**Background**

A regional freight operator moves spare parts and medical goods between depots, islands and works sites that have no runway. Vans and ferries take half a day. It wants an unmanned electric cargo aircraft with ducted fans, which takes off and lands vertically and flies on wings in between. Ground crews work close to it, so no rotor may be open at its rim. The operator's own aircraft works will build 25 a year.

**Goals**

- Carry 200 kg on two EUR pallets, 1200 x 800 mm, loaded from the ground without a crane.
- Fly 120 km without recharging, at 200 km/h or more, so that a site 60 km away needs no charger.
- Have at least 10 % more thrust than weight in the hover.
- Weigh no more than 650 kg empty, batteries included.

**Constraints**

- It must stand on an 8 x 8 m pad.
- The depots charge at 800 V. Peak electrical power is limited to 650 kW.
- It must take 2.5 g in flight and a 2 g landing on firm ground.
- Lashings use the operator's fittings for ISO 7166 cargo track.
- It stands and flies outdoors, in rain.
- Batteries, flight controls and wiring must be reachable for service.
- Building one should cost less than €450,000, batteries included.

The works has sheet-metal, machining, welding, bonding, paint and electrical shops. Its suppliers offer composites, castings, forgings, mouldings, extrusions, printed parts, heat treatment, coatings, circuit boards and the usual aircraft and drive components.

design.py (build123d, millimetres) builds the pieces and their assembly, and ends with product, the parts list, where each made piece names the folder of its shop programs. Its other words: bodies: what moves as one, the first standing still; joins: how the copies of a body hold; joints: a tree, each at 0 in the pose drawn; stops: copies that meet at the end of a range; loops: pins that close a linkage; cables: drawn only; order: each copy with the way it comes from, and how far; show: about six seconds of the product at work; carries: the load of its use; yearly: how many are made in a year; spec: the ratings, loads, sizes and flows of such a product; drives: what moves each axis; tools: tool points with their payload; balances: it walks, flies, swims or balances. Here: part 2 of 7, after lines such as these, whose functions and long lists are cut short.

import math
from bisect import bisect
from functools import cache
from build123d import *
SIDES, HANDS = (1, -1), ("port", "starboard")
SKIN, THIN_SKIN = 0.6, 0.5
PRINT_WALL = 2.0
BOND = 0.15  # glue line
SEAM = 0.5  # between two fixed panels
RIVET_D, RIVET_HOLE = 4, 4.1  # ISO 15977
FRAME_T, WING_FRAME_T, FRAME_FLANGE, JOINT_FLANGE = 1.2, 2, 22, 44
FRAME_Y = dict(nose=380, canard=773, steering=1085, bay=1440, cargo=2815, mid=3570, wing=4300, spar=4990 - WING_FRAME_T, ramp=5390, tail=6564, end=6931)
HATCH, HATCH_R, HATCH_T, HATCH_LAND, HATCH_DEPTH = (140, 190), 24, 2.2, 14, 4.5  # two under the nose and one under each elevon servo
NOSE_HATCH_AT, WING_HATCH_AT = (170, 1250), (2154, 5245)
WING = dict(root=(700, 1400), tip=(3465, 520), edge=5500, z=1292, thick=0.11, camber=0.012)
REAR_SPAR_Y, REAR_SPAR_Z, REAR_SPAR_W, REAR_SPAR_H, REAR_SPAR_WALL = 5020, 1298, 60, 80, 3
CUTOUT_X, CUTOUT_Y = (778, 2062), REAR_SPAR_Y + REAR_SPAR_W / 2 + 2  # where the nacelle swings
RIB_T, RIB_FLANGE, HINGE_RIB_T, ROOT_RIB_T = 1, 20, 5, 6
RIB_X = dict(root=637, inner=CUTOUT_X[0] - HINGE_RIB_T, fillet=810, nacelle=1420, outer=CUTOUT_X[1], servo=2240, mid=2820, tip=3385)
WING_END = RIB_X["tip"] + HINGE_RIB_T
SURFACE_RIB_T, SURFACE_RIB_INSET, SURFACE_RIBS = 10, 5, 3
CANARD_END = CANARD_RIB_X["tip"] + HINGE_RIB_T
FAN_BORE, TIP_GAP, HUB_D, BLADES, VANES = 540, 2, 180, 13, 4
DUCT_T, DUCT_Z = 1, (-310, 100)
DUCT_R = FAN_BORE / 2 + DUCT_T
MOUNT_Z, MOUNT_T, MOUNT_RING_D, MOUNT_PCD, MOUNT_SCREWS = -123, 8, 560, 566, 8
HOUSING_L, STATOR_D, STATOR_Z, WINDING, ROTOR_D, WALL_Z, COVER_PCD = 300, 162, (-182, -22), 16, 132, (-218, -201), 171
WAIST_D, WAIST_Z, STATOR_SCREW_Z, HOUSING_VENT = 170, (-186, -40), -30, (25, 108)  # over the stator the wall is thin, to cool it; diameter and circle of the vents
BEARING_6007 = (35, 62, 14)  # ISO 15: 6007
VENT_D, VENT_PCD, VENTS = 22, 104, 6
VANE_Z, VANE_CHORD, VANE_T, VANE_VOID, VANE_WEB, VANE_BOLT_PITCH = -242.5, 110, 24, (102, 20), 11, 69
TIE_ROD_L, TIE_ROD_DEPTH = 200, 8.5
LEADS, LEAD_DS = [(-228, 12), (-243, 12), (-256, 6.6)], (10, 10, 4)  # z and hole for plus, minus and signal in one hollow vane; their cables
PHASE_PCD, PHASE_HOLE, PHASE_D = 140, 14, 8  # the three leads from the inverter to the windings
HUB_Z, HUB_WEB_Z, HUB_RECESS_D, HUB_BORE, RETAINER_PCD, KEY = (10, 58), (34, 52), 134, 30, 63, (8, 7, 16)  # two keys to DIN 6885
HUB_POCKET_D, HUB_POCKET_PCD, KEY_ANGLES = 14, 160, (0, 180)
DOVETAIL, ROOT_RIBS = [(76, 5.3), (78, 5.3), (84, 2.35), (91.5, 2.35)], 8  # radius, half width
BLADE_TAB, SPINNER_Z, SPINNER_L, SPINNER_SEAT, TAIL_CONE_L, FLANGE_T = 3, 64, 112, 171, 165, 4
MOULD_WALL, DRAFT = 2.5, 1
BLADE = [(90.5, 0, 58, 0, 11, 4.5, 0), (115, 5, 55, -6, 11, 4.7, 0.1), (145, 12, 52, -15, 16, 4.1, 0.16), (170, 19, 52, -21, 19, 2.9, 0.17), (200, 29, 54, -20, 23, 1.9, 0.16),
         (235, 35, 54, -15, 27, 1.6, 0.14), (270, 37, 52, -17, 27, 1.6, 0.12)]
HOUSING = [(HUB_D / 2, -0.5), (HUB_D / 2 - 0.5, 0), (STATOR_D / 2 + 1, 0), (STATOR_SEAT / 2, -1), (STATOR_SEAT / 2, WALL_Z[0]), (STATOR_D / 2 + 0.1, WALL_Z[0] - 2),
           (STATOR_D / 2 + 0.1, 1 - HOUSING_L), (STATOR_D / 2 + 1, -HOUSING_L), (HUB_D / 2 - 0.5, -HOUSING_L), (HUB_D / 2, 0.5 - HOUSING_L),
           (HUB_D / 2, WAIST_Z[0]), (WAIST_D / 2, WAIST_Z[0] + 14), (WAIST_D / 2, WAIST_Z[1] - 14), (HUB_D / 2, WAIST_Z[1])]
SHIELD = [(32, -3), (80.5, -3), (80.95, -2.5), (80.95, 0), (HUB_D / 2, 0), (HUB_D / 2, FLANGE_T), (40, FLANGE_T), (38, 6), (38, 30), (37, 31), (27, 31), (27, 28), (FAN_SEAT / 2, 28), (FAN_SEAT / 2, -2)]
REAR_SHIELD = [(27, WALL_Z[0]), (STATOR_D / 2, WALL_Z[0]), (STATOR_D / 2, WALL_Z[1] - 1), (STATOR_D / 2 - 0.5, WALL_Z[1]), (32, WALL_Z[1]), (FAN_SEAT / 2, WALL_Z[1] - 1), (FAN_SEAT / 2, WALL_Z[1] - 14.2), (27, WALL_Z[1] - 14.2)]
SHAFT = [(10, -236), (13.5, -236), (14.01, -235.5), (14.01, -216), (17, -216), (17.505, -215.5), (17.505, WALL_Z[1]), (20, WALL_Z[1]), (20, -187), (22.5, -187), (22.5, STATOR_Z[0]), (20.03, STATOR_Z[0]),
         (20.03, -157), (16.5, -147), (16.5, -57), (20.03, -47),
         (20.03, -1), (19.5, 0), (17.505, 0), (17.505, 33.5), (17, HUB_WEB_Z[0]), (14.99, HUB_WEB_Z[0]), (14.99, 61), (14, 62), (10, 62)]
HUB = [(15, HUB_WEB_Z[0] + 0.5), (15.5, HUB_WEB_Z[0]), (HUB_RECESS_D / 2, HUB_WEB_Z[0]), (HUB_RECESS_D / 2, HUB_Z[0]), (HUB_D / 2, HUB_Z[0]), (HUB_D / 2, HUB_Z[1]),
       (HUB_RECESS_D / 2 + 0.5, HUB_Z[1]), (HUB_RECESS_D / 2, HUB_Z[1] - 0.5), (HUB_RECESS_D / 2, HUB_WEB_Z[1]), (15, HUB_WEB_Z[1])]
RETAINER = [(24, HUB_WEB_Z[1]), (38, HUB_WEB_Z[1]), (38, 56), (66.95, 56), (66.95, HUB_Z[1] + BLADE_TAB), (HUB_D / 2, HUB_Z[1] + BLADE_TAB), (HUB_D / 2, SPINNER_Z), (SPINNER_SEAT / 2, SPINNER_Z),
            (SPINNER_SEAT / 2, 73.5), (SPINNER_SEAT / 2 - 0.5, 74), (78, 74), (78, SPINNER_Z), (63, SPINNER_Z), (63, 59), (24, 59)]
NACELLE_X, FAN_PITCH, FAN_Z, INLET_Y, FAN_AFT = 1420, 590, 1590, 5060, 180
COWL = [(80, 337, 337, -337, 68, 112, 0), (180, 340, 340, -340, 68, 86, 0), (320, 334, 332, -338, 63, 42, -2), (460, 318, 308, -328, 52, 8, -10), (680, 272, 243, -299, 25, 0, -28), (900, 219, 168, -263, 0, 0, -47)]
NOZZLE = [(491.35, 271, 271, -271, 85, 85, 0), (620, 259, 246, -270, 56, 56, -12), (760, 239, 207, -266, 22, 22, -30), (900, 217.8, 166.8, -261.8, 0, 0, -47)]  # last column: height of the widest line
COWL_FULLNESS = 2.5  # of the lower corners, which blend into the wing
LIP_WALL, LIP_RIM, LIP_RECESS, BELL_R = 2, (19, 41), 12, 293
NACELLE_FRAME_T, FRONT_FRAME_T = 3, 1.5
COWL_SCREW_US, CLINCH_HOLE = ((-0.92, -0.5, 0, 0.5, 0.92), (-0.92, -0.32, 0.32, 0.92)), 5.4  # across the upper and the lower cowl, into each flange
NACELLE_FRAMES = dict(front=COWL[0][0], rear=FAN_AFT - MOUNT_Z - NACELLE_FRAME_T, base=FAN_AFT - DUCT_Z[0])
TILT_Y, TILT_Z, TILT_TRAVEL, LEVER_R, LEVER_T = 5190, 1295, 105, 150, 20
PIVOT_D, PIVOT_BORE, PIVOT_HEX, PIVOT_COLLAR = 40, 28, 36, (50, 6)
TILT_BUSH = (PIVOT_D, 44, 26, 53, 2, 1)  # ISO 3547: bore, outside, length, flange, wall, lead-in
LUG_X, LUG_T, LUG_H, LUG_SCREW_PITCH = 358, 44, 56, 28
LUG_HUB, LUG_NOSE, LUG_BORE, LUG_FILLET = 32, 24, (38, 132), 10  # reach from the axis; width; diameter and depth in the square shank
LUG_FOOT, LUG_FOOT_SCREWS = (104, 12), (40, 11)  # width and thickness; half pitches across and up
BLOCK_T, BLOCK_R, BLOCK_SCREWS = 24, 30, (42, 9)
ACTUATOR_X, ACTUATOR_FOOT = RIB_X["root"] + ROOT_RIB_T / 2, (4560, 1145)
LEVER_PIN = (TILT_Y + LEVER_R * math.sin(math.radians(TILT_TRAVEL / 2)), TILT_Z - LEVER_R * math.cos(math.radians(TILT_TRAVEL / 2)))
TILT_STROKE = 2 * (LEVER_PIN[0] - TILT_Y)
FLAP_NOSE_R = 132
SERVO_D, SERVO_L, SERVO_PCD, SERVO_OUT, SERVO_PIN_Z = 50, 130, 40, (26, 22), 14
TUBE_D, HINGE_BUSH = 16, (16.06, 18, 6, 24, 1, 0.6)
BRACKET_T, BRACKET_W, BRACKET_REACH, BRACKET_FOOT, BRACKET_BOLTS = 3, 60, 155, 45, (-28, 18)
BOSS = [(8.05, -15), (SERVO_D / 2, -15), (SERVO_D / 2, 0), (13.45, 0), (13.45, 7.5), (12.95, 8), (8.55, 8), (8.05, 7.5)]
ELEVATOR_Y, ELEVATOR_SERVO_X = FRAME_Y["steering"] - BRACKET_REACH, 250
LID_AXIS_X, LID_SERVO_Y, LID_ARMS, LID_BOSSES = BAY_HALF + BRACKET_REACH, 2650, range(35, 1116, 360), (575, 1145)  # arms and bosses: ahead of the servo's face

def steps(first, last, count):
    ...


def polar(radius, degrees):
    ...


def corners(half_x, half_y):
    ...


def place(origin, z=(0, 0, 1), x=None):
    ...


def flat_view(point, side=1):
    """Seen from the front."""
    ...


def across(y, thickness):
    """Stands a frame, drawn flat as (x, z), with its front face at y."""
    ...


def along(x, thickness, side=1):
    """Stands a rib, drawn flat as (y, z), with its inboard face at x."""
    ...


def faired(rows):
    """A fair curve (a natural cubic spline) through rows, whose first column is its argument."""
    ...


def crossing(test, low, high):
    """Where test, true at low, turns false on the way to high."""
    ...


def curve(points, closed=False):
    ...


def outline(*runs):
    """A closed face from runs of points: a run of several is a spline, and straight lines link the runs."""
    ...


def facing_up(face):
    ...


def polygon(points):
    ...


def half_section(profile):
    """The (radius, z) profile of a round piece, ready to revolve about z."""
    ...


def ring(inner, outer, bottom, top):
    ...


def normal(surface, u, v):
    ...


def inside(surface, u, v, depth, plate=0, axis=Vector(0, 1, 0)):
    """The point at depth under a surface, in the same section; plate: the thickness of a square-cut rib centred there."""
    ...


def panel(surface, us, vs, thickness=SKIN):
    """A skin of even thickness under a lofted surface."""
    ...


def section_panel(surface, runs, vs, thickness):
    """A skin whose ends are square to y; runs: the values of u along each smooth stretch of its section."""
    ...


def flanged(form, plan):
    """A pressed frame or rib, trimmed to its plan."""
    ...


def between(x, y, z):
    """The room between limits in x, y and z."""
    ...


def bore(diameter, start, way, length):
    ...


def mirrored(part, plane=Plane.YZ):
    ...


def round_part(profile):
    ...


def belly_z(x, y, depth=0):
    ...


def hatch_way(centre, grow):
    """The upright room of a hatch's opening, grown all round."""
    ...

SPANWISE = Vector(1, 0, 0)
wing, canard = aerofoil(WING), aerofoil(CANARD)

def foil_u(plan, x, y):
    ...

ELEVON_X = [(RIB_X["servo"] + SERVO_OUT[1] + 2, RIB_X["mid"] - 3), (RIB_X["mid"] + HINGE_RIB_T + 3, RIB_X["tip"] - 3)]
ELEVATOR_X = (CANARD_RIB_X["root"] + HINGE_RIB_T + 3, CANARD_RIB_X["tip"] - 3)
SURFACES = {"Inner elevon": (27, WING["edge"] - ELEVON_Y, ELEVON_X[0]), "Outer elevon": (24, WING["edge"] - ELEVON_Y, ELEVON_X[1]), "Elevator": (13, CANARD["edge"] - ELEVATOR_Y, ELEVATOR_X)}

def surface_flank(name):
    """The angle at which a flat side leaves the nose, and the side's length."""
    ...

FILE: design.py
def surface_line(name, depth, short=0):
    """About the hinge, with x aft: from the upper trailing edge round the nose to the lower one, depth under the outside."""
    (angle, length), radius = surface_flank(name), SURFACES[name][0] - depth
    start = Vector(polar(radius, angle))
    end = start + polar(length - short, angle - 90)
    return [Edge.make_line(end, start), Edge.make_three_point_arc(start, (-radius, 0), (start.X, -start.Y)), Edge.make_line((start.X, -start.Y), (end.X, -end.Y))]


@cache
def make_control_surface(name):
    """One sheet rolled round the nose and bonded at the trailing edge, along the hinge line from x = 0."""
    outer, inner, (first, last) = surface_line(name, 0), surface_line(name, THIN_SKIN), SURFACES[name][2]
    with BuildPart() as flap:
        extrude(Plane.YZ * Face(Wire([*outer, *inner, Edge.make_line(outer[0] @ 0, inner[0] @ 0), Edge.make_line(outer[2] @ 1, inner[2] @ 1)])), last - first, dir=SPANWISE)
        add(bore(6, (SURFACE_RIB_INSET + SURFACE_RIB_T / 2, 0, -50), (0, 0, 1), 100), mode=Mode.SUBTRACT)
    return flap.part


@cache
def make_surface_rib(name):
    """It sits on the torque tube; the innermost takes the cross pin."""
    radius, tail, _ = SURFACES[name]
    line = surface_line(name, THIN_SKIN + BOND, 0.3 * tail)
    with BuildPart() as rib:
        with BuildSketch():
            add(facing_up(Face(Wire([*line, Edge.make_line(line[2] @ 1, line[0] @ 0)]))))
            Circle(TUBE_D / 2 + 0.1, mode=Mode.SUBTRACT)
            with Locations((0.16 * tail, 0)):
                add(link_outline(0.84 * radius - 6, 0.4 * radius - 3.5, (0.38 * tail, 0)), mode=Mode.SUBTRACT)
        extrude(amount=SURFACE_RIB_T)
        with Locations(place((0, 0, SURFACE_RIB_T / 2), (0, 1, 0))):
            Hole(2.5)
    return rib.part


def surface_rib_places(name):
    first, last = SURFACES[name][2]
    return [along(x, SURFACE_RIB_T) for x in steps(SURFACE_RIB_INSET, last - first - SURFACE_RIB_INSET - SURFACE_RIB_T, SURFACE_RIBS - 1)]


# ---------------------------------------------------------------- Service hatches


def wing_underside_z(x, y):
    return wing(foil_u(WING, x, y), x).Z


HATCHES = dict(nose=(belly_z, NOSE_HATCH_AT), wing=(wing_underside_z, WING_HATCH_AT))
HATCH_SPOTS = [(side * (HATCH[0] / 2 - 7), 0) for side in SIDES] + corners(HATCH[0] / 2 - 12, HATCH[1] / 2 - 12)
INSERT, INSERT_DEPTH = (3, 4, 6), HATCH_T + 0.08  # thread, outside, length; from the outside to its face


def hatch_layer(name, grow, first, last):
    """What lies between two depths under the skin's outside, within the opening grown all round."""
    height, (x, y) = HATCHES[name]
    half_x, half_y = (size / 2 + HATCH_LAND + 4 for size in HATCH)

    def surface(u, at):
        return Vector(x - half_x * u, at, height(x - half_x * u, at) + first)

    with BuildPart() as layer:
        add(panel(surface, steps(-1, 1, 8), steps(y - half_y, y + half_y, 8), last - first), clean=False)
        add(hatch_way((x, y), grow), clean=False, mode=Mode.INTERSECT)
    return layer.part


@cache
def hatch_screws(name, side=1):
    """On the outside, with z pointing outward."""
    height, centre = HATCHES[name]
    spots = [(centre[0] + dx, centre[1] + dy) for dx, dy in HATCH_SPOTS]
    return [place((side * x, y, height(x, y)), (side * (height(x + 1, y) - height(x - 1, y)), height(x, y + 1) - height(x, y - 1), -2)) for x, y in spots]


@cache
def hatch(name):
    with BuildPart() as lid:
        add([hatch_layer(name, -SEAM, 0, HATCH_T), hatch_layer(name, -HATCH_LAND - 2, 1, HATCH_DEPTH)], clean=False)
        with Locations(*hatch_screws(name)):
            add(round_part([(0, 1), (SUNK_HEADS[3][0] / 2 + 1.03, 1), (CLEARANCE[3] / 2, (CLEARANCE[3] - SUNK_HEADS[3][0]) / 2 - 0.03), (CLEARANCE[3] / 2, -5), (0, -5)]), clean=False, mode=Mode.SUBTRACT)
    return lid.part


@cache
def hatch_land(name):
    """Bonded inside the skin, with a boss and an insert for each screw."""
    with BuildPart() as land:
        add(hatch_layer(name, HATCH_LAND, SKIN + BOND, HATCH_DEPTH), clean=False)
        add(hatch_layer(name, 0.2, -1, INSERT_DEPTH), clean=False, mode=Mode.SUBTRACT)
        add(hatch_way(HATCHES[name][1], -HATCH_LAND), clean=False, mode=Mode.SUBTRACT)
        with Locations(*hatch_screws(name)):
            add(bore(9, (0, 0, -3), (0, 0, -1), 8), clean=False)
            add(bore(INSERT[1], (0, 0, 0), (0, 0, -1), 12), clean=False, mode=Mode.SUBTRACT)
    return land.part


def make_nose_hatch_port():
    return hatch("nose")


def make_nose_hatch_starboard():
    return mirrored(hatch("nose"))


def make_nose_hatch_land_port():
    return hatch_land("nose")


def make_nose_hatch_land_starboard():
    return mirrored(hatch_land("nose"))


def make_wing_hatch_port():
    return hatch("wing")


def make_wing_hatch_starboard():
    return mirrored(hatch("wing"))


def make_wing_hatch_land_port():
    return hatch_land("wing")


def make_wing_hatch_land_starboard():
    return mirrored(hatch_land("wing"))


# ---------------------------------------------------------------- Nacelle skin

cowl_lines, nozzle_lines = faired(COWL), faired(NOZZLE)
COWL_US = steps(-1, 1, 60)
PIVOT_AFT, PIVOT_DROP = TILT_Y - INLET_Y, FAN_Z - TILT_Z


def twin_outline(u, aft, row, up, fullness=2.0, inset=0.0):
    """Half of a twin duct's outline, from one widest line (u = -1) across the waist to the other; up: 1 the top, -1 the bottom."""
    reach, top, bottom, top_waist, bottom_waist, widest = row
    reach, height, waist = reach - inset, abs((top if up > 0 else bottom) - widest) - inset, top_waist if up > 0 else bottom_waist
    centre = FAN_PITCH / 2
    run = abs(u) * (centre + math.pi * (reach + height) / 4)
    if run < centre:
        x, z = run, height - waist * (1 + math.cos(math.pi * run / centre)) / 2
    else:
        turn = (run - centre) * 2 / (reach + height)
        swell = (abs(math.sin(turn)) ** fullness + abs(math.cos(turn)) ** fullness) ** (-1 / fullness)
        x, z = centre + reach * swell * math.sin(turn), height * swell * math.cos(turn)
    return Vector(math.copysign(x, u) * up, aft, widest + up * (z + SEAM / 2))


def upper_cowl(u, aft):
    return twin_outline(u, aft, cowl_lines(aft), 1)


def lower_cowl(u, aft):
    return twin_outline(u, aft, cowl_lines(aft), -1, COWL_FULLNESS)


def upper_nozzle(u, aft):
    return twin_outline(u, aft, nozzle_lines(aft), 1)


def lower_nozzle(u, aft):
    return twin_outline(u, aft, nozzle_lines(aft), -1, 2 + (COWL_FULLNESS - 2) * ((aft - NOZZLE[0][0]) / (NOZZLE[-1][0] - NOZZLE[0][0])) ** 2)


COWL_STATIONS, NOZZLE_STATIONS = steps(COWL[0][0] + BOND, COWL[-1][0], 14), steps(NOZZLE[0][0], NOZZLE[-1][0], 8)
SET_SCREW_X = LUG_X + LUG_T / 2
COWL_HOLES = [(58, 481), (58, 512), (14, SET_SCREW_X)]  # diameter and x: two for the pivot, and one for a key to its set screw


def cowl_holes():
    """Each is punched square to the skin."""
    for diameter, x in COWL_HOLES:
        spot = crossing(lambda u: lower_cowl(u, PIVOT_AFT).X > x, -1, 0)
        for side in SIDES:
            yield diameter, lower_cowl(side * spot, PIVOT_AFT), normal(lower_cowl, side * spot, PIVOT_AFT)


COWLS = upper_cowl, lower_cowl
COWL_SCREW_AFTS = NACELLE_FRAMES["front"] + 13, NACELLE_FRAMES["base"] + FRAME_T - 13


def cowl_screws(halves=(0, 1), afts=COWL_SCREW_AFTS):
    """On the outside, with z pointing outward."""
    return [place(COWLS[half](u, aft), normal(COWLS[half], u, aft)) for half in halves for aft in afts for u in COWL_SCREW_US[half]]


def screwed_cowl(half):
    with BuildPart() as cowl:
        add(section_panel(COWLS[half], [COWL_US], COWL_STATIONS, THIN_SKIN), clean=False)
        add([at * bore(CLEARANCE[4], (0, 0, -3), (0, 0, 1), 6) for at in cowl_screws([half])], clean=False, mode=Mode.SUBTRACT)
    return cowl.part


@cache
def make_upper_cowl():
    return screwed_cowl(0)


@cache
def make_lower_cowl():
    with BuildPart() as cowl:
        add(screwed_cowl(1), clean=False)
        for diameter, at, out in cowl_holes():
            add(bore(diameter, at - out * 20, out, 40), clean=False, mode=Mode.SUBTRACT)
    return cowl.part


@cache
def make_upper_nozzle():
    return section_panel(upper_nozzle, [COWL_US], NOZZLE_STATIONS, THIN_SKIN)


@cache
def make_lower_nozzle():
    return section_panel(lower_nozzle, [COWL_US], NOZZLE_STATIONS, THIN_SKIN)


def lip_outline(inset, aft):
    row = COWL[0][1:]
    points = [twin_outline(u, aft, row, up, fullness, inset) for up, fullness in ((1, 2.0), (-1, COWL_FULLNESS)) for u in steps(-1, 1, 36)[:-1]]
    loop = curve(points, closed=True)
    breaks = [0, *[loop.param_at_point(point) for point in points[9::9]], 1]
    return Face(Wire([loop.trim(first, last) for first, last in zip(breaks, breaks[1:])]))


def lip_body(wall):
    """The inlet as a solid, wall under its outside: a round rim, a shallow recess, and a bell mouth for each fan."""
    def under(line, shares, hand):
        return [line @ t + (line % t).rotate(Axis.Z, 90 * hand) * wall for t in shares]

    depth, (crest, foot) = COWL[0][0] - BOND, LIP_RIM
    outside = Edge.make_bezier((0, depth), (2.5, 35), (4, 0), (crest, 0))
    recess = Edge.make_bezier((crest, 0), (crest + 10, 0), (foot - 8, LIP_RECESS - 1), (foot, LIP_RECESS))
    rim = under(outside, steps(0, 1, 16), 1) + under(recess, steps(0, 1, 8)[1:], 1)
    if wall:
        rim.insert(0, rim[0] - (outside % 0) * 5.5)  # the form runs on past the trim line
    line = Edge.make_bezier((BELL_R, LIP_RECESS - 0.8), (FAN_BORE / 2 + 3, LIP_RECESS + 4), (FAN_BORE / 2, depth))
    flare = under(line, [t**1.6 for t in steps(0, 1, 10)], -1)
    throat, mouth = flare[-1] + (line % 1) * 6, flare[0] + (11, -LIP_RECESS - 1)
    bell = outline(flare, [throat], [(0, throat.Y)], [(0, mouth.Y)], [mouth])
    with BuildPart() as body:
        loft([lip_outline(point.X, point.Y) for point in rim])
        for side in SIDES:
            revolve(Pos(side * FAN_PITCH / 2, 0) * bell, Axis((side * FAN_PITCH / 2, 0, 0), (0, 1, 0)), mode=Mode.SUBTRACT)
    return body.part


@cache
def make_inlet_lip():
    with BuildPart() as lip:
        add(lip_body(0), clean=False)
        add(lip_body(LIP_WALL), clean=False, mode=Mode.SUBTRACT)
    return lip.part


@cache
def flap_fairing(way):
    """The rear of the wing beside the port nacelle, which tilts with it; way: -1 inboard of it, 1 outboard."""
    edge = CUTOUT_X[way > 0] - way * 3
    far = NACELLE_X + way * 450

    def section(x, wall):
        front = TILT_Y - FLAP_NOSE_R + wall
        us = steps(foil_u(WING, x, front + 16), foil_u(WING, x, WING["edge"] - 6 * wall), 10)
        top, bottom = ([inside(wing, half * u, x, wall, axis=SPANWISE) for u in us] for half in (-1, 1))
        return Face(Wire([curve(top), Edge.make_line(top[-1], bottom[-1]), curve(bottom), Edge.make_three_point_arc(top[0], (x, front, TILT_Z), bottom[0])]))

    def cowl_section(aft):
        points = [inside(lower_cowl, u, max(aft, COWL[0][0]), -BOND) for u in steps(-0.3 * way, -0.95 * way, 20)]
        return outline([(NACELLE_X + p.X, INLET_Y + aft, FAN_Z + p.Z) for p in points], [(NACELLE_X + points[0].X, INLET_Y + aft, FAN_Z)])

    with BuildPart() as fairing:
        loft([section(edge, 0), section(far, 0)], ruled=True)
        loft([section(edge - way * PRINT_WALL, PRINT_WALL), section(far - way, PRINT_WALL)], ruled=True, mode=Mode.SUBTRACT)
        loft([cowl_section(aft) for aft in steps(COWL[0][0] - 1, 460, 8)], mode=Mode.SUBTRACT)
        extrude(cowl_section(COWL[0][0] - 0.5), 100, dir=(0, -1, 0), mode=Mode.SUBTRACT)
        add(bore(PIVOT_D + 2, (edge, TILT_Y, TILT_Z), (-way, 0, 0), 300), mode=Mode.SUBTRACT)
    return fairing.part


def make_inner_flap_port():
    return flap_fairing(-1)


def make_inner_flap_starboard():
    return mirrored(flap_fairing(-1))


def make_outer_flap_port():
    return flap_fairing(1)


def make_outer_flap_starboard():
    return mirrored(flap_fairing(1))


# ---------------------------------------------------------------- Standard parts

PITCH = {3: 0.5, 4: 0.7, 5: 0.8, 6: 1, 8: 1.25, 10: 1.5, 12: 1.75, 16: 2}
CLEARANCE = {3: 3.4, 4: 4.5, 5: 5.5, 6: 6.6, 8: 8.5, 10: 10.5}
CAP_HEADS = {3: (5.5, 2.5), 4: (7, 3), 5: (8.5, 4), 6: (10, 5), 8: (13, 6), 10: (16, 8)}  # ISO 4762: head, key
SUNK_HEADS = {3: (6.72, 2), 4: (8.96, 2.5), 6: (13.44, 4)}  # ISO 10642: head, key
LOCK_NUTS = {6: (10, 5.2, 7), 8: (13, 6.8, 9.2), 10: (16, 8.4, 11.4)}  # ISO 7040: flats, hexagon, height
SHOULDERS = {10: (8, 13, 16, 7, 5), 12: (10, 16, 18, 9, 6)}  # ISO 7379: thread, its length, head, its height, key
UPWARD, DOWNWARD = (Align.CENTER, Align.CENTER, Align.MIN), (Align.CENTER, Align.CENTER, Align.MAX)
FLIPPED = Rot(180, 0, 0)


def tapped_hole(d, depth):
    """Cuts a blind thread, and the drilled hole under it, down from each current location."""
    add([bore(d, (0, 0, 1), (0, 0, -1), depth + 1), bore(round(d - PITCH[d] + 0.01, 1), (0, 0, 0), (0, 0, -1), depth + 2 * PITCH[d])], mode=Mode.SUBTRACT)


def hole(d, depth):
    """Cuts a plain hole down from each current location."""
    add(bore(d, (0, 0, 1), (0, 0, -1), depth + 1), mode=Mode.SUBTRACT)


def hexagon(flats, bottom, top):
    return Solid.extrude(Pos(0, 0, bottom) * polygon([polar(flats / math.sqrt(3), 60 * k) for k in range(6)]), (0, 0, top - bottom))


def circle_of(diameter, count, z=0, first=0):
    return [Pos(*polar(diameter / 2, first + 360 * k / count), z) for k in range(count)]


def radial(radius, degrees, z):
    """A place on a cylinder, with z pointing outward."""
    return place((*polar(radius, degrees), z), (*polar(1, degrees), 0), (0, 0, 1))


@cache
def make_cap_screw(d, length):
    head, key = CAP_HEADS[d]
    with BuildPart() as screw:
        Cylinder(head / 2, d, align=UPWARD)
        Cylinder(d / 2, length, align=DOWNWARD)
        add(hexagon(key, 0.45 * d, d), mode=Mode.SUBTRACT)
    return screw.part


@cache
def make_countersunk_screw(d, length):
    head, key = SUNK_HEADS[d]
    with BuildPart() as screw:
        revolve(half_section([(0, -length), (d / 2, -length), (d / 2, (d - head) / 2), (head / 2, 0), (0, 0)]), Axis.Z)
        add(hexagon(key, -0.4 * d, 0), mode=Mode.SUBTRACT)
    return screw.part


@cache
def make_set_screw(d, length):
    with BuildPart() as screw:
        Cylinder(d / 2, length, align=DOWNWARD)
        add(hexagon(d / 2, -d / 2, 0), mode=Mode.SUBTRACT)
    return screw.part


@cache
def make_button_screw():
    """ISO 7380, M4 x 8."""
    with BuildPart() as screw:
        revolve(outline([(0, 0, -8)], [(2, 0, -8)], [(2, 0, 0)], [(3.8, 0, 0)], [(3.8, 0, 0.35), (2.9, 0, 1.5), (1.55, 0, 2.2)], [(0, 0, 2.2)]), Axis.Z)
        add(hexagon(2.5, 0.9, 2.2), mode=Mode.SUBTRACT)
    return screw.part


@cache
def make_clinch_nut():
    return round_part([(2, -0.9), (CLINCH_HOLE / 2, -0.9), (CLINCH_HOLE / 2, 0), (3.95, 0), (3.95, 2), (2, 2)])


@cache
def make_blind_rivet(grip):
    """As set, with the stub of its mandrel; its head bears on z = 0."""
    shank = RIVET_D / 2
    return round_part([(0, -grip - 5.6), (1.8, -grip - 5.2), (2.2, -grip - 4), (2.9, -grip - 1.6), (2.6, -grip - 0.3), (shank, -grip), (shank, 0), (4.2, 0), (4.2, 0.6), (2.7, 1.4), (1.2, 1.7), (1.2, 0.5), (0, 0.5)])


@cache
def make_shoulder_screw(d, length):
    thread, reach, head, height, key = SHOULDERS[d]
    with BuildPart() as screw:
        revolve(half_section([(0, -reach), (thread / 2, -reach), (thread / 2, 0), (d / 2 - 0.02, 0), (d / 2 - 0.02, length), (head / 2, length), (head / 2, length + height), (0, length + height)]), Axis.Z)
        add(hexagon(key, length + 3, length + height), mode=Mode.SUBTRACT)
    return screw.part


@cache
def make_lock_nut(d):
    flats, body, height = LOCK_NUTS[d]
    with BuildPart() as nut:
        add(hexagon(flats, 0, body))
        Cylinder(0.47 * flats, height, align=UPWARD)
        Hole(d / 2)
    return nut.part


@cache
def make_slotted_nut(thread, outer, height):
    with BuildPart() as nut:
        revolve(ring(thread, outer, 0, height), Axis.Z)
        with PolarLocations(outer / 2, 4):
            Box(4, 5, 4 * height, mode=Mode.SUBTRACT)
    return nut.part


@cache
def make_dowel(d, length):
    with BuildPart() as dowel:
        Cylinder(d / 2, length, align=UPWARD)
    return dowel.part


@cache
def make_sleeve(inner, outer, length):
    with BuildPart() as sleeve:
        revolve(ring(inner, outer, 0, length), Axis.Z)
    return sleeve.part


@cache
def make_bush(size):
    """A rolled dry bush, whose flange stands on z = 0."""
    inner, outer, length, flange, wall, lead = size
    end = wall - length
    with BuildPart() as bush:
        revolve(half_section([(inner / 2, wall), (flange / 2, wall), (flange / 2, 0), (outer / 2, 0), (outer / 2, end + lead), (outer / 2 - lead * math.tan(math.radians(20)), end), (inner / 2, end)]), Axis.Z)
        fillet(bush.edges().filter_by(GeomType.CIRCLE).group_by(Axis.Z)[-1].sort_by(SortBy.RADIUS)[0], 0.9 * wall)
        with Locations((0, -flange / 2, 0)):
            Box(0.1 + 0.008 * outer, flange, 3 * length, mode=Mode.SUBTRACT)
    return bush.part


@cache
def make_insert():
    thread, outer, length = INSERT
    return round_part([(thread / 2, -length), (outer / 2, -length), (outer / 2, 0), (thread / 2, 0)])


@cache
def make_tie_rod():
    with BuildPart() as rod:
        Cylinder(3, TIE_ROD_L, align=DOWNWARD)
    return rod.part


@cache
def make_inner_ring(size):
    inner, outer, width = size
    return make_sleeve(inner, inner + 0.32 * (outer - inner), width)


@cache
def make_outer_ring(size):
    inner, outer, width = size
    return make_sleeve(inner + 0.32 * (outer - inner) + 0.6, outer, width)


# ---------------------------------------------------------------- Fan unit

VANE_ANGLES = [45 + 360 * k / VANES for k in range(VANES)]  # the first carries the leads
TIE_BOLT_ZS = [VANE_Z + way * VANE_BOLT_PITCH / 2 for way in SIDES]
SHIELD_SCREWS, CONE_SCREWS = circle_of(COVER_PCD, 6, FLANGE_T), [at * FLIPPED for at in circle_of(COVER_PCD, 4, -HOUSING_L - 2 * FLANGE_T)]
RETAINER_SCREWS = circle_of(RETAINER_PCD, 4, 59, 45)
SPINNER_SCREWS = [radial(HUB_D / 2 - 0.2, 360 * k / 3 + 15, SPINNER_Z + 5) for k in range(3)]
TIE_BOLTS = [radial(DUCT_R, angle, z) for angle in VANE_ANGLES for z in TIE_BOLT_ZS]
MOUNT_SPOTS = [polar(MOUNT_PCD / 2, 360 * (k + 0.5) / MOUNT_SCREWS) for k in range(MOUNT_SCREWS)]
BLADE_TURNS = [Rot(0, 0, 360 * k / BLADES) for k in range(BLADES)]
FAN_BEARING_ZS = (0, BEARING_6007[2], WALL_Z[1] - BEARING_6007[2])
KEY_Z = (HUB_WEB_Z[0] + HUB_WEB_Z[1]) / 2
RESOLVER_Z, RESOLVER_D, RESOLVER_W = WALL_Z[0] - 17, (28, 44, 70), 14
SHAFT_THREAD = (62, 51.5)
INVERTER_FRONT = WALL_Z[0] - 2
PHASE_WAYS = circle_of(PHASE_PCD, 3, first=30)
STATOR_SCREWS = [radial(HUB_D / 2, angle, z) for z in (STATOR_SCREW_Z, sum(WALL_Z) / 2) for angle in (0, 180)]  # they keep stator and rear shield in place in the hot housing
FAN_KEYS = [radial(HUB_BORE / 2, angle, KEY_Z) for angle in KEY_ANGLES]


def vent_holes(diameter=VENT_D, circle=VENT_PCD):
    with PolarLocations(circle / 2, VENTS):
        Hole(diameter / 2)


def lead_holes(radius, depth):
    for z, d in LEADS:
        with Locations(radial(radius, VANE_ANGLES[0], z)):
            hole(d, depth)


@cache
def make_motor_housing():
    with BuildPart() as housing:
        revolve(half_section(HOUSING), Axis.Z)
        with Locations(*circle_of(COVER_PCD, 6), *[at * FLIPPED for at in circle_of(COVER_PCD, 4, -HOUSING_L)]):
            tapped_hole(4, 10)
        with Locations(*[radial(HUB_D / 2, angle, z) for angle in VANE_ANGLES for z in TIE_BOLT_ZS], *STATOR_SCREWS):
            hole(6, 11)
        lead_holes(HUB_D / 2, 11)
    return housing.part


@cache
def make_rear_shield():
    with BuildPart() as shield:
        revolve(half_section(REAR_SHIELD), Axis.Z)
        vent_holes(*HOUSING_VENT)
        with Locations(*PHASE_WAYS):
            Hole(PHASE_HOLE / 2)
        with Locations(*STATOR_SCREWS[2:]):
            hole(6.1, 14)
    return shield.part


@cache
def make_end_shield():
    with BuildPart() as shield:
        revolve(half_section(SHIELD), Axis.Z)
        vent_holes()
        with Locations(*SHIELD_SCREWS):
            Hole(CLEARANCE[4] / 2)
    return shield.part


@cache
def make_key():
    """About the shaft's surface, with x along the shaft."""
    with BuildPart() as key:
        with BuildSketch(Plane.XY.offset(-4)):
            SlotOverall(KEY[2], KEY[0])
        extrude(amount=KEY[1])
    return key.part


@cache
def make_fan_shaft():
    with BuildPart() as shaft:
        revolve(half_section(SHAFT), Axis.Z)
        with Locations(*FAN_KEYS):
            add(make_key(), mode=Mode.SUBTRACT)
    return shaft.part


@cache
def make_motor_stator():
    (rear, front), inner = STATOR_Z, ROTOR_D / 2 + 1
    with BuildPart() as stator:
        revolve(half_section([(inner, rear), (inner + 1, rear - WINDING), (76, rear - WINDING), (77.5, rear), (STATOR_D / 2, rear), (STATOR_D / 2, front), (77.5, front), (76, front + WINDING),
                              (inner + 1, front + WINDING), (inner, front)]), Axis.Z)
        with Locations(*STATOR_SCREWS[:2]):
            hole(6.1, 12.1)
    return stator.part


@cache
def make_motor_rotor():
    with BuildPart() as rotor:
        revolve(ring(40, ROTOR_D, *STATOR_Z), Axis.Z)
        with PolarLocations(41, 8):
            Hole(14)
    return rotor.part


@cache
def make_inverter():
    rear = -HOUSING_L
    with BuildPart() as inverter:
        revolve(half_section([(0, rear - FLANGE_T), (HUB_D / 2, rear - FLANGE_T), (HUB_D / 2, rear), (STATOR_D / 2 - 0.1, rear), (STATOR_D / 2 - 0.1, INVERTER_FRONT), (RESOLVER_D[2] / 2 + 0.03, INVERTER_FRONT),
                              (RESOLVER_D[2] / 2 + 0.03, RESOLVER_Z), (30, RESOLVER_Z), (30, RESOLVER_Z - 5), (0, RESOLVER_Z - 5)]), Axis.Z)
        with Locations((0, 0, rear)):
            vent_holes()
            with PolarLocations(COVER_PCD / 2, 4):
                Hole(CLEARANCE[4] / 2)
    return inverter.part


def dovetail(play, end):
    half = [(DOVETAIL[0][0] + play, DOVETAIL[0][1] - play), *[(r - play / 2, w - play) for r, w in DOVETAIL[1:-1]], (end, DOVETAIL[-1][1] - play)]
    return half + [(r, -w) for r, w in half[::-1]]


@cache
def make_fan_hub():
    with BuildPart() as hub:
        revolve(half_section(HUB), Axis.Z)
        vent_holes()
        with Locations(*RETAINER_SCREWS):
            Hole(2.5)
        with PolarLocations(HUB_POCKET_PCD / 2, BLADES, 180 / BLADES):
            Hole(HUB_POCKET_D / 2)
        with BuildSketch():
            Rectangle(HUB_BORE + 6.6, KEY[0])
            with PolarLocations(0, BLADES):
                add(polygon(dovetail(0, DOVETAIL[-1][0])))
        extrude(amount=HUB_Z[1], mode=Mode.SUBTRACT)
    return hub.part


blade_lines = faired(BLADE)


def blade_surface(u, radius):
    """From the trailing edge (u = -1) round the nose (0) and back (1)."""
    lead_y, lead_z, tail_y, tail_z, thickness, camber = blade_lines(radius)
    way, s = Vector(0, tail_y - lead_y, tail_z - lead_z), u * u
    back = Vector(0, way.Z, -way.Y).normalized()
    return Vector(radius, lead_y, lead_z) + way * s + back * (camber * way.length * s * (1 - s) + u * (thickness * 0.92 * (1 - s) * (1 + 0.6 * s) + 0.6 * s))


@cache
def make_left_hand_blade():
    """Its narrow shank leans back, and then sweeps forward in an S; it turns against the clock, seen from upstream. Its root is cored out between ribs."""
    foot, neck, top = DOVETAIL[0][0] + 0.15, DOVETAIL[-1][1] - 0.15, HUB_Z[1] + BLADE_TAB - 0.1
    side_view = [(foot, HUB_Z[0]), (HUB_D, HUB_Z[0]), (HUB_D, top), (HUB_RECESS_D / 2 + 1, top), (HUB_RECESS_D / 2 + 1, HUB_Z[1]), (foot, HUB_Z[1])]
    pitch = (HUB_Z[1] - HUB_Z[0]) / ROOT_RIBS
    with BuildPart() as blade:
        with BuildSketch():
            add(polygon(dovetail(0.15, DOVETAIL[-1][0])))
            Rectangle(foot + 1, 2 * (DOVETAIL[0][1] - 0.15), align=(Align.MIN, Align.CENTER))
        extrude(amount=top)
        extrude(Plane.XZ * polygon(side_view), 10, both=True, taper=DRAFT, mode=Mode.INTERSECT)
        with Locations(*[(foot, side * (neck + 5), HUB_Z[0] + pitch * (k + 0.75)) for side in SIDES for k in range(ROOT_RIBS)]):
            Box(20, 10, pitch / 2 - 0.4, mode=Mode.SUBTRACT)
        loft([outline([blade_surface(u, radius) for u in steps(-1, 1, 16)]) for radius in steps(BLADE[0][0], BLADE[-1][0], 14)])
        Cylinder(FAN_BORE / 2 - TIP_GAP, 200, mode=Mode.INTERSECT)
    return blade.part


@cache
def make_right_hand_blade():
    return mirrored(make_left_hand_blade(), Plane.XZ)


@cache
def make_blade_retainer():
    with BuildPart() as retainer:
        revolve(half_section(RETAINER), Axis.Z)
        with Locations(*RETAINER_SCREWS):
            Hole(CLEARANCE[5] / 2)
        with Locations(*SPINNER_SCREWS):
            hole(4, 14)
    return retainer.part


def spinner_body(hollow):
    """The spinner as a solid, or the room inside it."""
    def dome(radius, foot, tip):
        turns = steps(math.radians(2 * DRAFT), math.pi / 2, 12)
        return [(radius * math.cos(t) / math.cos(turns[0]), 0, foot + (tip - foot) * (math.sin(t) - math.sin(turns[0])) / (1 - math.sin(turns[0]))) for t in turns]

    seat, depth = SPINNER_SEAT / 2 + 0.05, 11
    if hollow:
        runs = dome(seat, SPINNER_Z + depth, SPINNER_Z + SPINNER_L - MOULD_WALL), [(0, 0, SPINNER_Z)], [(seat + depth * math.tan(math.radians(DRAFT)), 0, SPINNER_Z)]
    else:
        runs = dome(HUB_D / 2, SPINNER_Z, SPINNER_Z + SPINNER_L), [(0, 0, SPINNER_Z)]
    with BuildPart() as body:
        revolve(outline(*runs), Axis.Z)
    return body.part


@cache
def make_spinner():
    with BuildPart() as spinner:
        add(spinner_body(False))
        add(spinner_body(True), mode=Mode.SUBTRACT)
        with Locations(*SPINNER_SCREWS):
            CounterSinkHole(CLEARANCE[4] / 2, SUNK_HEADS[4][0] / 2 + 0.02, 6, 90)
    return spinner.part


CONE_BASE = -HOUSING_L - FLANGE_T


def tail_cone_body(wall):
    """The cone as a solid, wall under its outside, with a well for each screw."""
    line = [(HUB_D / 2 - wall - (HUB_D / 2 - 22) * (0.06 * t + 0.94 * t**1.9), 0, CONE_BASE - TAIL_CONE_L * t) for t in steps(0, 1, 8)]
    with BuildPart() as body:
        revolve(outline(line, [(0, 0, CONE_BASE - TAIL_CONE_L)], [(0, 0, CONE_BASE)]), Axis.Z)
        with BuildSketch(Plane.XY.offset(CONE_BASE - FLANGE_T * (wall == 0))), PolarLocations(COVER_PCD / 2 + 10, len(CONE_SCREWS)):
            SlotCenterToCenter(20, 9 + 2 * wall)
        extrude(amount=-80, taper=-DRAFT, mode=Mode.SUBTRACT)
    return body.part


@cache
def make_tail_cone():
    """Cooling air leaves by its open end."""
    with BuildPart() as tail:
        add(tail_cone_body(0))
        add(tail_cone_body(MOULD_WALL), mode=Mode.SUBTRACT)
        with Locations(*CONE_SCREWS):
            hole(CLEARANCE[4], FLANGE_T)
    return tail.part


def vane_section():
    """The extruded section: its chord along x."""
    with BuildSketch() as section:
        Ellipse(VANE_CHORD / 2, VANE_T / 2)
        with BuildSketch(mode=Mode.SUBTRACT) as voids:
            Ellipse(VANE_VOID[0] / 2, VANE_VOID[1] / 2)
            with GridLocations(VANE_BOLT_PITCH, 0, 2, 1):
                Rectangle(VANE_WEB, VANE_T, mode=Mode.SUBTRACT)
            fillet([corner for corner in voids.vertices() if abs(corner.Y) > 1], 2)
        with GridLocations(VANE_BOLT_PITCH, 0, 2, 1):
            Circle(CLEARANCE[6] / 2, mode=Mode.SUBTRACT)
    return section.sketch


@cache
def make_vane():
    """It stands along z, out from the fan's axis, which is x."""
    with BuildPart() as vane:
        extrude(vane_section(), FAN_BORE / 2)
        Cylinder(FAN_BORE / 2, 2 * VANE_CHORD, rotation=(0, 90, 0), mode=Mode.INTERSECT)
        Cylinder(HUB_D / 2, 2 * VANE_CHORD, rotation=(0, 90, 0), mode=Mode.SUBTRACT)
    return vane.part


@cache
def make_fan_duct():
    with BuildPart() as duct:
        revolve(ring(FAN_BORE, 2 * DUCT_R, *DUCT_Z), Axis.Z)
        with Locations(*TIE_BOLTS):
            hole(CLEARANCE[6], 4)
        lead_holes(DUCT_R, 4)
    return duct.part


@cache
def make_grommet(lead):
    """Its flange lies on the duct, and its barb catches behind the wall."""
    way, waist, wall = LEAD_DS[lead] / 2 + 0.15, LEADS[lead][1] / 2, DUCT_T + 0.1
    return round_part([(way, 1.5), (waist + 1.3, 1.5), (waist + 1.3, 0), (waist, 0), (waist, -wall), (waist + 0.7, -wall), (waist - 0.3, -wall - 2), (way, -wall - 2)])

@cache
def make_mount_ring():
    with BuildPart() as mount:
        with BuildSketch() as plan:
            Circle(MOUNT_RING_D / 2)
            with Locations(*MOUNT_SPOTS):
                Circle(9)
            fillet([v for v in plan.vertices() if math.hypot(v.X, v.Y) < MOUNT_RING_D / 2 + 0.1 and abs(v.Y) > 1], 6)
            Circle(DUCT_R + BOND, mode=Mode.SUBTRACT)
        extrude(amount=MOUNT_T)
        with Locations(*MOUNT_SPOTS):
            Hole(3)
    return mount.part


# ---------------------------------------------------------------- Nacelle frames and tilt drive

LUG_SPAN = (NACELLE_FRAMES["front"] + FRONT_FRAME_T, NACELLE_FRAMES["rear"])
LUG_HOLES = dict(front=[(0, way * LUG_SCREW_PITCH / 2) for way in SIDES], rear=corners(*LUG_FOOT_SCREWS))
LUG_SPOTS = {station: [(side * SET_SCREW_X + x, z - PIVOT_DROP) for side in SIDES for x, z in spots] for station, spots in LUG_HOLES.items()}
VALLEY_R = 315  # from a fan's axis to where its leads run aft
VALLEY = (FAN_PITCH / 2 - VALLEY_R / math.sqrt(2), -VALLEY_R / math.sqrt(2))
FAN_WAYS, FAN_CLOCKS = (-1, 1), (-90, 180)  # the lead vanes point into the valley under the ducts


def cowl_outline(aft, thickness):
    top, bottom = ([inside(cowl, u, aft + thickness / 2, THIN_SKIN + BOND, thickness) for u in COWL_US] for cowl in COWLS)
    return facing_up(outline(*[[(p.X, p.Z) for p in run] for run in (top, bottom)]))


NACELLE_FORMS = dict(front=(FRONT_FRAME_T, FRAME_FLANGE, -1), base=(FRAME_T, FRAME_FLANGE, 1))
COWL_SEAT = THIN_SKIN + 0.05  # from a cowl's outside to the flange that it is screwed to


def nacelle_form(station):
    thickness, flange, way = NACELLE_FORMS[station]
    root = NACELLE_FRAMES[station] + thickness * (way > 0)
    return [[(*[flat_view(inside(cowl, u, aft, COWL_SEAT)) for aft in (root, root - way * flange)], flat_view(normal(cowl, u, root)).normalized()) for u in steps(-0.995, 0.995, 60)] for cowl in COWLS], thickness, flange, way


def clinch_places(station):
    """On the inside of a frame's flange, with z pointing inward."""
    return [at * Pos(0, 0, -COWL_SEAT - NACELLE_FORMS[station][0]) * FLIPPED for at in cowl_screws(afts=[COWL_SCREW_AFTS[station == "base"]])]


def nacelle_frame(station, blank, bore_radius):
    with BuildSketch() as plate:
        add(blank)
        with GridLocations(FAN_PITCH, 0, 2, 1):
            Circle(bore_radius, mode=Mode.SUBTRACT)
        if station != "base":
            with Locations(*LUG_SPOTS[station]):
                Circle(CLEARANCE[8] / 2, mode=Mode.SUBTRACT)
    return plate.sketch


def flanged_nacelle_frame(station, bore_radius):
    flat = across(NACELLE_FRAMES[station], NACELLE_FORMS[station][0]).inverse()
    plan = nacelle_frame(station, Face.make_rect(2 * NACELLE_X, NACELLE_X), bore_radius)
    with BuildPart() as frame:
        add(flanged(nacelle_form(station), plan), clean=False)
        add([flat * at * bore(CLINCH_HOLE, (0, 0, -3), (0, 0, 1), 4) for at in clinch_places(station)], clean=False, mode=Mode.SUBTRACT)
    return frame.part


@cache
def make_front_nacelle_frame():
    return flanged_nacelle_frame("front", DUCT_R + BOND)


@cache
def make_rear_nacelle_frame():
    with BuildPart() as frame:
        extrude(nacelle_frame("rear", cowl_outline(NACELLE_FRAMES["rear"], NACELLE_FRAME_T), DUCT_R + 0.2), NACELLE_FRAME_T)
        with GridLocations(FAN_PITCH, 0, 2, 1), Locations(*MOUNT_SPOTS):
            Hole(CLEARANCE[6] / 2)
        with Locations(*[(way * VALLEY[0], VALLEY[1]) for way in SIDES]):
            Hole(20)
    return frame.part


@cache
def make_nozzle_plate():
    return flanged_nacelle_frame("base", FAN_BORE / 2)


LUG_ENDS = [aft - PIVOT_AFT for aft in LUG_SPAN]


def lug_plan():
    """Seen from above: the nose, the hub and its shank, and the foot."""
    (front, rear), (width, thickness) = LUG_ENDS, LUG_FOOT
    half = [(front, LUG_NOSE / 2), (-LUG_HUB, LUG_T / 2), (rear - thickness, LUG_T / 2), (rear - thickness, width / 2), (rear, width / 2)]
    with BuildSketch() as plan:
        add(polygon(half + [(x, -y) for x, y in half[::-1]]))
        fillet([v for v in plan.vertices() if front + 1 < v.X and abs(v.Y) < width / 2 - 1], LUG_FILLET)
    return plan.sketch.face()


@cache
def make_pivot_lug():
    """x runs aft from the tilt axis and y up. Its hollow shank and wide foot take the twist from the overhung lever to the rear frame."""
    front, rear = LUG_ENDS
    with BuildPart() as lug:
        extrude(Plane.XZ * lug_plan(), LUG_H / 2, both=True)
        add([between((LUG_HUB, rear), sorted((way * LUG_T / 2, way * LUG_H)), (-LUG_FOOT[0], LUG_FOOT[0])) for way in SIDES], mode=Mode.SUBTRACT)
        add(hexagon(PIVOT_HEX + 0.05, -LUG_T, LUG_T), mode=Mode.SUBTRACT)
        with Locations(place((rear, 0, 0), (1, 0, 0))):
            hole(*LUG_BORE)
        with Locations(*[place((front, y, z), (-1, 0, 0)) for z, y in LUG_HOLES["front"]]):
            tapped_hole(8, 16)
        with Locations(*[place((rear, y, z), (1, 0, 0)) for z, y in LUG_HOLES["rear"]]):
            hole(8, LUG_FOOT[1])
        with Locations(place((0, -LUG_H / 2, 0), (0, -1, 0))):
            hole(8, 12)
    return lug.part


LUG_END = NACELLE_X - LUG_X, NACELLE_X + LUG_X  # where the two pivots of the port nacelle end
BLOCK_X = RIB_X["inner"] - BLOCK_T, RIB_X["outer"] + HINGE_RIB_T
COLLAR_X = BLOCK_X[0] - TILT_BUSH[4] - 0.1, BLOCK_X[1] + BLOCK_T + TILT_BUSH[4] + 0.1
LEVER_X, ENCODER_X = ACTUATOR_X - LEVER_T / 2, 730  # the code ring sits by the bearing, where the pivot deflects least
PIVOT_R = PIVOT_D / 2 - 0.025
INNER_PIVOT_ENDS = (LEVER_X - COLLAR_X[0], LUG_END[0] - COLLAR_X[0])
OUTER_PIVOT_L = COLLAR_X[1] - LUG_END[1]
OUTER_BORE, OUTER_BORE_END = 35, OUTER_PIVOT_L - LUG_T - 6  # it carries no torque, and is bored out up to its hexagon
INNER_PIVOT = [(PIVOT_BORE / 2, INNER_PIVOT_ENDS[0]), (PIVOT_R - 1, INNER_PIVOT_ENDS[0]), (PIVOT_R, INNER_PIVOT_ENDS[0] + 1), (PIVOT_R, -PIVOT_COLLAR[1]), (PIVOT_COLLAR[0] / 2, -PIVOT_COLLAR[1]), (PIVOT_COLLAR[0] / 2, 0),
               (PIVOT_R, 0), (PIVOT_R, INNER_PIVOT_ENDS[1] - 1), (PIVOT_R - 1, INNER_PIVOT_ENDS[1]), (PIVOT_BORE / 2, INNER_PIVOT_ENDS[1])]
OUTER_PIVOT = [(OUTER_BORE / 2, -PIVOT_COLLAR[1]), (PIVOT_COLLAR[0] / 2, -PIVOT_COLLAR[1]), (PIVOT_COLLAR[0] / 2, 0), (PIVOT_R, 0), (PIVOT_R, OUTER_PIVOT_L - 1), (PIVOT_R - 1, OUTER_PIVOT_L), (PIVOT_BORE / 2, OUTER_PIVOT_L),
               (PIVOT_BORE / 2, OUTER_BORE_END), (OUTER_BORE / 2, OUTER_BORE_END)]


def hexagon_end(bottom, top):
    """What is milled off a pivot to leave its hexagon."""
    return bore(PIVOT_D + 2, (0, 0, bottom), (0, 0, 1), top - bottom).cut(hexagon(PIVOT_HEX, bottom, top))


@cache
def make_inner_pivot():
    first, last = INNER_PIVOT_ENDS
    with BuildPart() as pivot:
        revolve(half_section(INNER_PIVOT), Axis.Z)
        for ends in ((first, first + LEVER_T), (last - LUG_T, last)):
            add(hexagon_end(*ends), mode=Mode.SUBTRACT)
    return pivot.part


@cache
def make_outer_pivot():
    with BuildPart() as pivot:
        revolve(half_section(OUTER_PIVOT), Axis.Z)
        add(hexagon_end(OUTER_PIVOT_L - LUG_T, OUTER_PIVOT_L), mode=Mode.SUBTRACT)
    return pivot.part


@cache
def make_bearing_block():
    with BuildPart() as block:
        with BuildSketch():
            RectangleRounded(2 * BLOCK_SCREWS[0] + 22, 2 * BLOCK_R, 20)
        extrude(amount=BLOCK_T)
        Hole(TILT_BUSH[1] / 2)
        with Locations(*corners(*BLOCK_SCREWS)):
            Hole(3)
    return block.part


def link_outline(near, far, end):
    """Two circles, one about the origin and one about end, and the tangents between them."""
    way, lean = math.degrees(math.atan2(end[1], end[0])), math.degrees(math.acos((near - far) / math.hypot(*end)))
    with BuildSketch() as link:
        Circle(near)
        with Locations(end):
            Circle(far)
        add(polygon([polar(near, way + lean), Vector(end) + polar(far, way + lean), Vector(end) + polar(far, way - lean), polar(near, way - lean)]))
    return link.sketch


LEVER_END = (LEVER_PIN[0] - TILT_Y, LEVER_PIN[1] - TILT_Z)
LEVER_SCREW = place((*polar(BLOCK_R, 210), LEVER_T / 2), polar(1, 210))


@cache
def make_tilt_lever():
    with BuildPart() as lever:
        extrude(link_outline(BLOCK_R, 16, LEVER_END), LEVER_T)
        add(hexagon(PIVOT_HEX + 0.05, 0, LEVER_T), mode=Mode.SUBTRACT)
        with Locations(LEVER_END):
            Hole(6.05)
        with Locations(LEVER_SCREW):
            Hole(4, 14)
    return lever.part


TILT_REACH = math.dist(ACTUATOR_FOOT, LEVER_PIN)
TILT_CASE_L, TILT_ROD_D, TILT_MOTOR = 450, 28, (62, 60, 190)  # motor: offset, diameter, length


def clevis(width, gap, depth, way):
    """A fork about a 12 mm pin along x; its root lies toward z = way * depth."""
    with BuildPart() as fork:
        Cylinder(15, width, rotation=(0, 90, 0))
        with Locations((0, 0, way * (depth + 8) / 2)):
            Box(width, 30, depth + 8)
        Box(gap, 40, 2 * depth, mode=Mode.SUBTRACT)
        Cylinder(6, width, rotation=(0, 90, 0), mode=Mode.SUBTRACT)
    return fork.part


@cache
def make_tilt_actuator_case():
    """Gearbox, ball screw tube and, beside it, the motor with its brake."""
    offset, motor_d, motor_l = TILT_MOTOR
    with BuildPart() as case:
        add(clevis(30, ROOT_RIB_T + 0.4, 30, 1))
        with BuildSketch(Plane.XY.offset(38)), Locations((offset / 2, 0)):
            SlotCenterToCenter(offset, motor_d + 2)
        extrude(amount=45)
        add([bore(52, (0, 0, 60), (0, 0, 1), TILT_CASE_L - 60), bore(motor_d, (offset, 0, 60), (0, 0, 1), motor_l)])
        with Locations((0, 0, TILT_CASE_L)):
            hole(TILT_ROD_D + 0.1, TILT_CASE_L - 90)
    return case.part


@cache
def make_tilt_actuator_rod():
    with BuildPart() as rod:
        add(clevis(40, LEVER_T + 0.4, 48, -1))
        add(bore(TILT_ROD_D, (0, 0, -52), (0, 0, -1), TILT_REACH - TILT_STROKE - 150))
    return rod.part


@cache
def make_encoder_head():
    """Reads the ring on the pivot; its foot is bonded to the rear spar."""
    reach = TILT_Y - REAR_SPAR_Y - REAR_SPAR_W / 2 - BOND
    with BuildPart() as head:
        add([between((-reach, -27), (-10, 10), (0, 12)), between((-reach, 4 - reach), (-25, 20), (-14, 26))])
    return head.part


# ---------------------------------------------------------------- Servos, their brackets and torque tubes

SERVO_SPOTS = [polar(SERVO_PCD / 2, 45 + 90 * k) for k in range(4)]
SERVO_HOLE, TUBE_WALL, LID_TUBE_WALL, TUBE_START, BEND_R = SERVO_OUT[0] + 1, 2, 4, 2, 3
BRACKET_HOLES = [place((BRACKET_T - BRACKET_REACH, way * BRACKET_BOLTS[1], BRACKET_BOLTS[0]), (1, 0, 0)) for way in SIDES]
CROSS_PIN = place((0, -SERVO_OUT[0] / 2, SERVO_PIN_Z), (0, 1, 0))


def servo_holes(centre=(0, 0)):
    with Locations(centre):
        Circle(SERVO_HOLE / 2, mode=Mode.SUBTRACT)
        with Locations(*SERVO_SPOTS):
            Circle(CLEARANCE[5] / 2, mode=Mode.SUBTRACT)


@cache
def make_servo_case():
    with BuildPart() as case:
        revolve(half_section([(0, -SERVO_L - 8), (9, -SERVO_L - 8), (9, -SERVO_L), (22, -SERVO_L), (23, 1 - SERVO_L), (23, -62), (SERVO_D / 2, -60), (SERVO_D / 2, 0), (10.05, 0), (10.05, -20), (0, -20)]), Axis.Z)
        with Locations(*SERVO_SPOTS):
            tapped_hole(5, 12)
    return case.part


@cache
def make_servo_output():
    outer, length = SERVO_OUT[0] / 2, SERVO_OUT[1]
    with BuildPart() as output:
        revolve(half_section([(0, -19.9), (10, -19.9), (10, 0.1), (outer, 0.1), (outer, length), (8.5, length), (TUBE_D / 2 + 0.02, length - 0.5), (TUBE_D / 2 + 0.02, TUBE_START), (0, TUBE_START)]), Axis.Z)
        with Locations(CROSS_PIN):
            Hole(2.5)
    return output.part


@cache
def make_servo_bracket():
    """About the servo's face; its foot lies on a wall toward -x."""
    with BuildPart() as bracket:
        with BuildSketch(Plane.XZ):
            for wall, mode in ((0, Mode.ADD), (BRACKET_T, Mode.SUBTRACT)):
                with Locations((wall - BRACKET_REACH, BRACKET_T - wall)):
                    RectangleRounded(2 * BRACKET_REACH, 2 * BRACKET_FOOT + 20, BEND_R + BRACKET_T - wall, align=(Align.MIN, Align.MAX), mode=mode)
        extrude(amount=BRACKET_W / 2, both=True)
        with BuildSketch(Plane.XY.offset(-BRACKET_FOOT)):
            Circle(BRACKET_W / 2)
            Rectangle(BRACKET_REACH, BRACKET_W, align=(Align.MAX, Align.CENTER))
            servo_holes()
        extrude(amount=BRACKET_FOOT + BRACKET_T, mode=Mode.INTERSECT)
        with Locations(*BRACKET_HOLES):
            hole(CLEARANCE[6], BRACKET_T)
    return bracket.part


@cache
def make_idle_boss():
    with BuildPart() as boss:
        revolve(half_section(BOSS), Axis.Z)
        with Locations(*SERVO_SPOTS):
            Hole(2.5)
    return boss.part


def torque_tube(length, pins=(), wall=TUBE_WALL):
    """z is measured from the servo's face."""
    with BuildPart() as tube:
        revolve(ring(TUBE_D - 2 * wall, TUBE_D, TUBE_START, length), Axis.Z)
        with Locations(*[place((0, 0, z), (0, 1, 0)) for z in (SERVO_PIN_Z, *pins)]):
            Hole(2.5)
    return tube.part


DOOR_SERVO_Y = FRAME_Y["cargo"] + FRAME_T
PIN_INSET = SURFACE_RIB_INSET + SURFACE_RIB_T / 2
ELEVON_PINS, ELEVATOR_PINS = [first + PIN_INSET - RIB_X["servo"] for first, _ in ELEVON_X], [ELEVATOR_X[0] + PIN_INSET - ELEVATOR_SERVO_X]


@cache
def make_lid_tube():
    return torque_tube(LID_BOSSES[-1] - BOSS[0][1], wall=LID_TUBE_WALL)


@cache
def make_door_tube():
    return torque_tube(DOOR_SERVO_Y - FRAME_Y["bay"] - BOSS[0][1])


@cache
def make_elevon_tube():
    return torque_tube(WING_END + 2 - RIB_X["servo"], ELEVON_PINS)


@cache
def make_elevator_tube():
    return torque_tube(CANARD_END + 2 - ELEVATOR_SERVO_X, ELEVATOR_PINS)
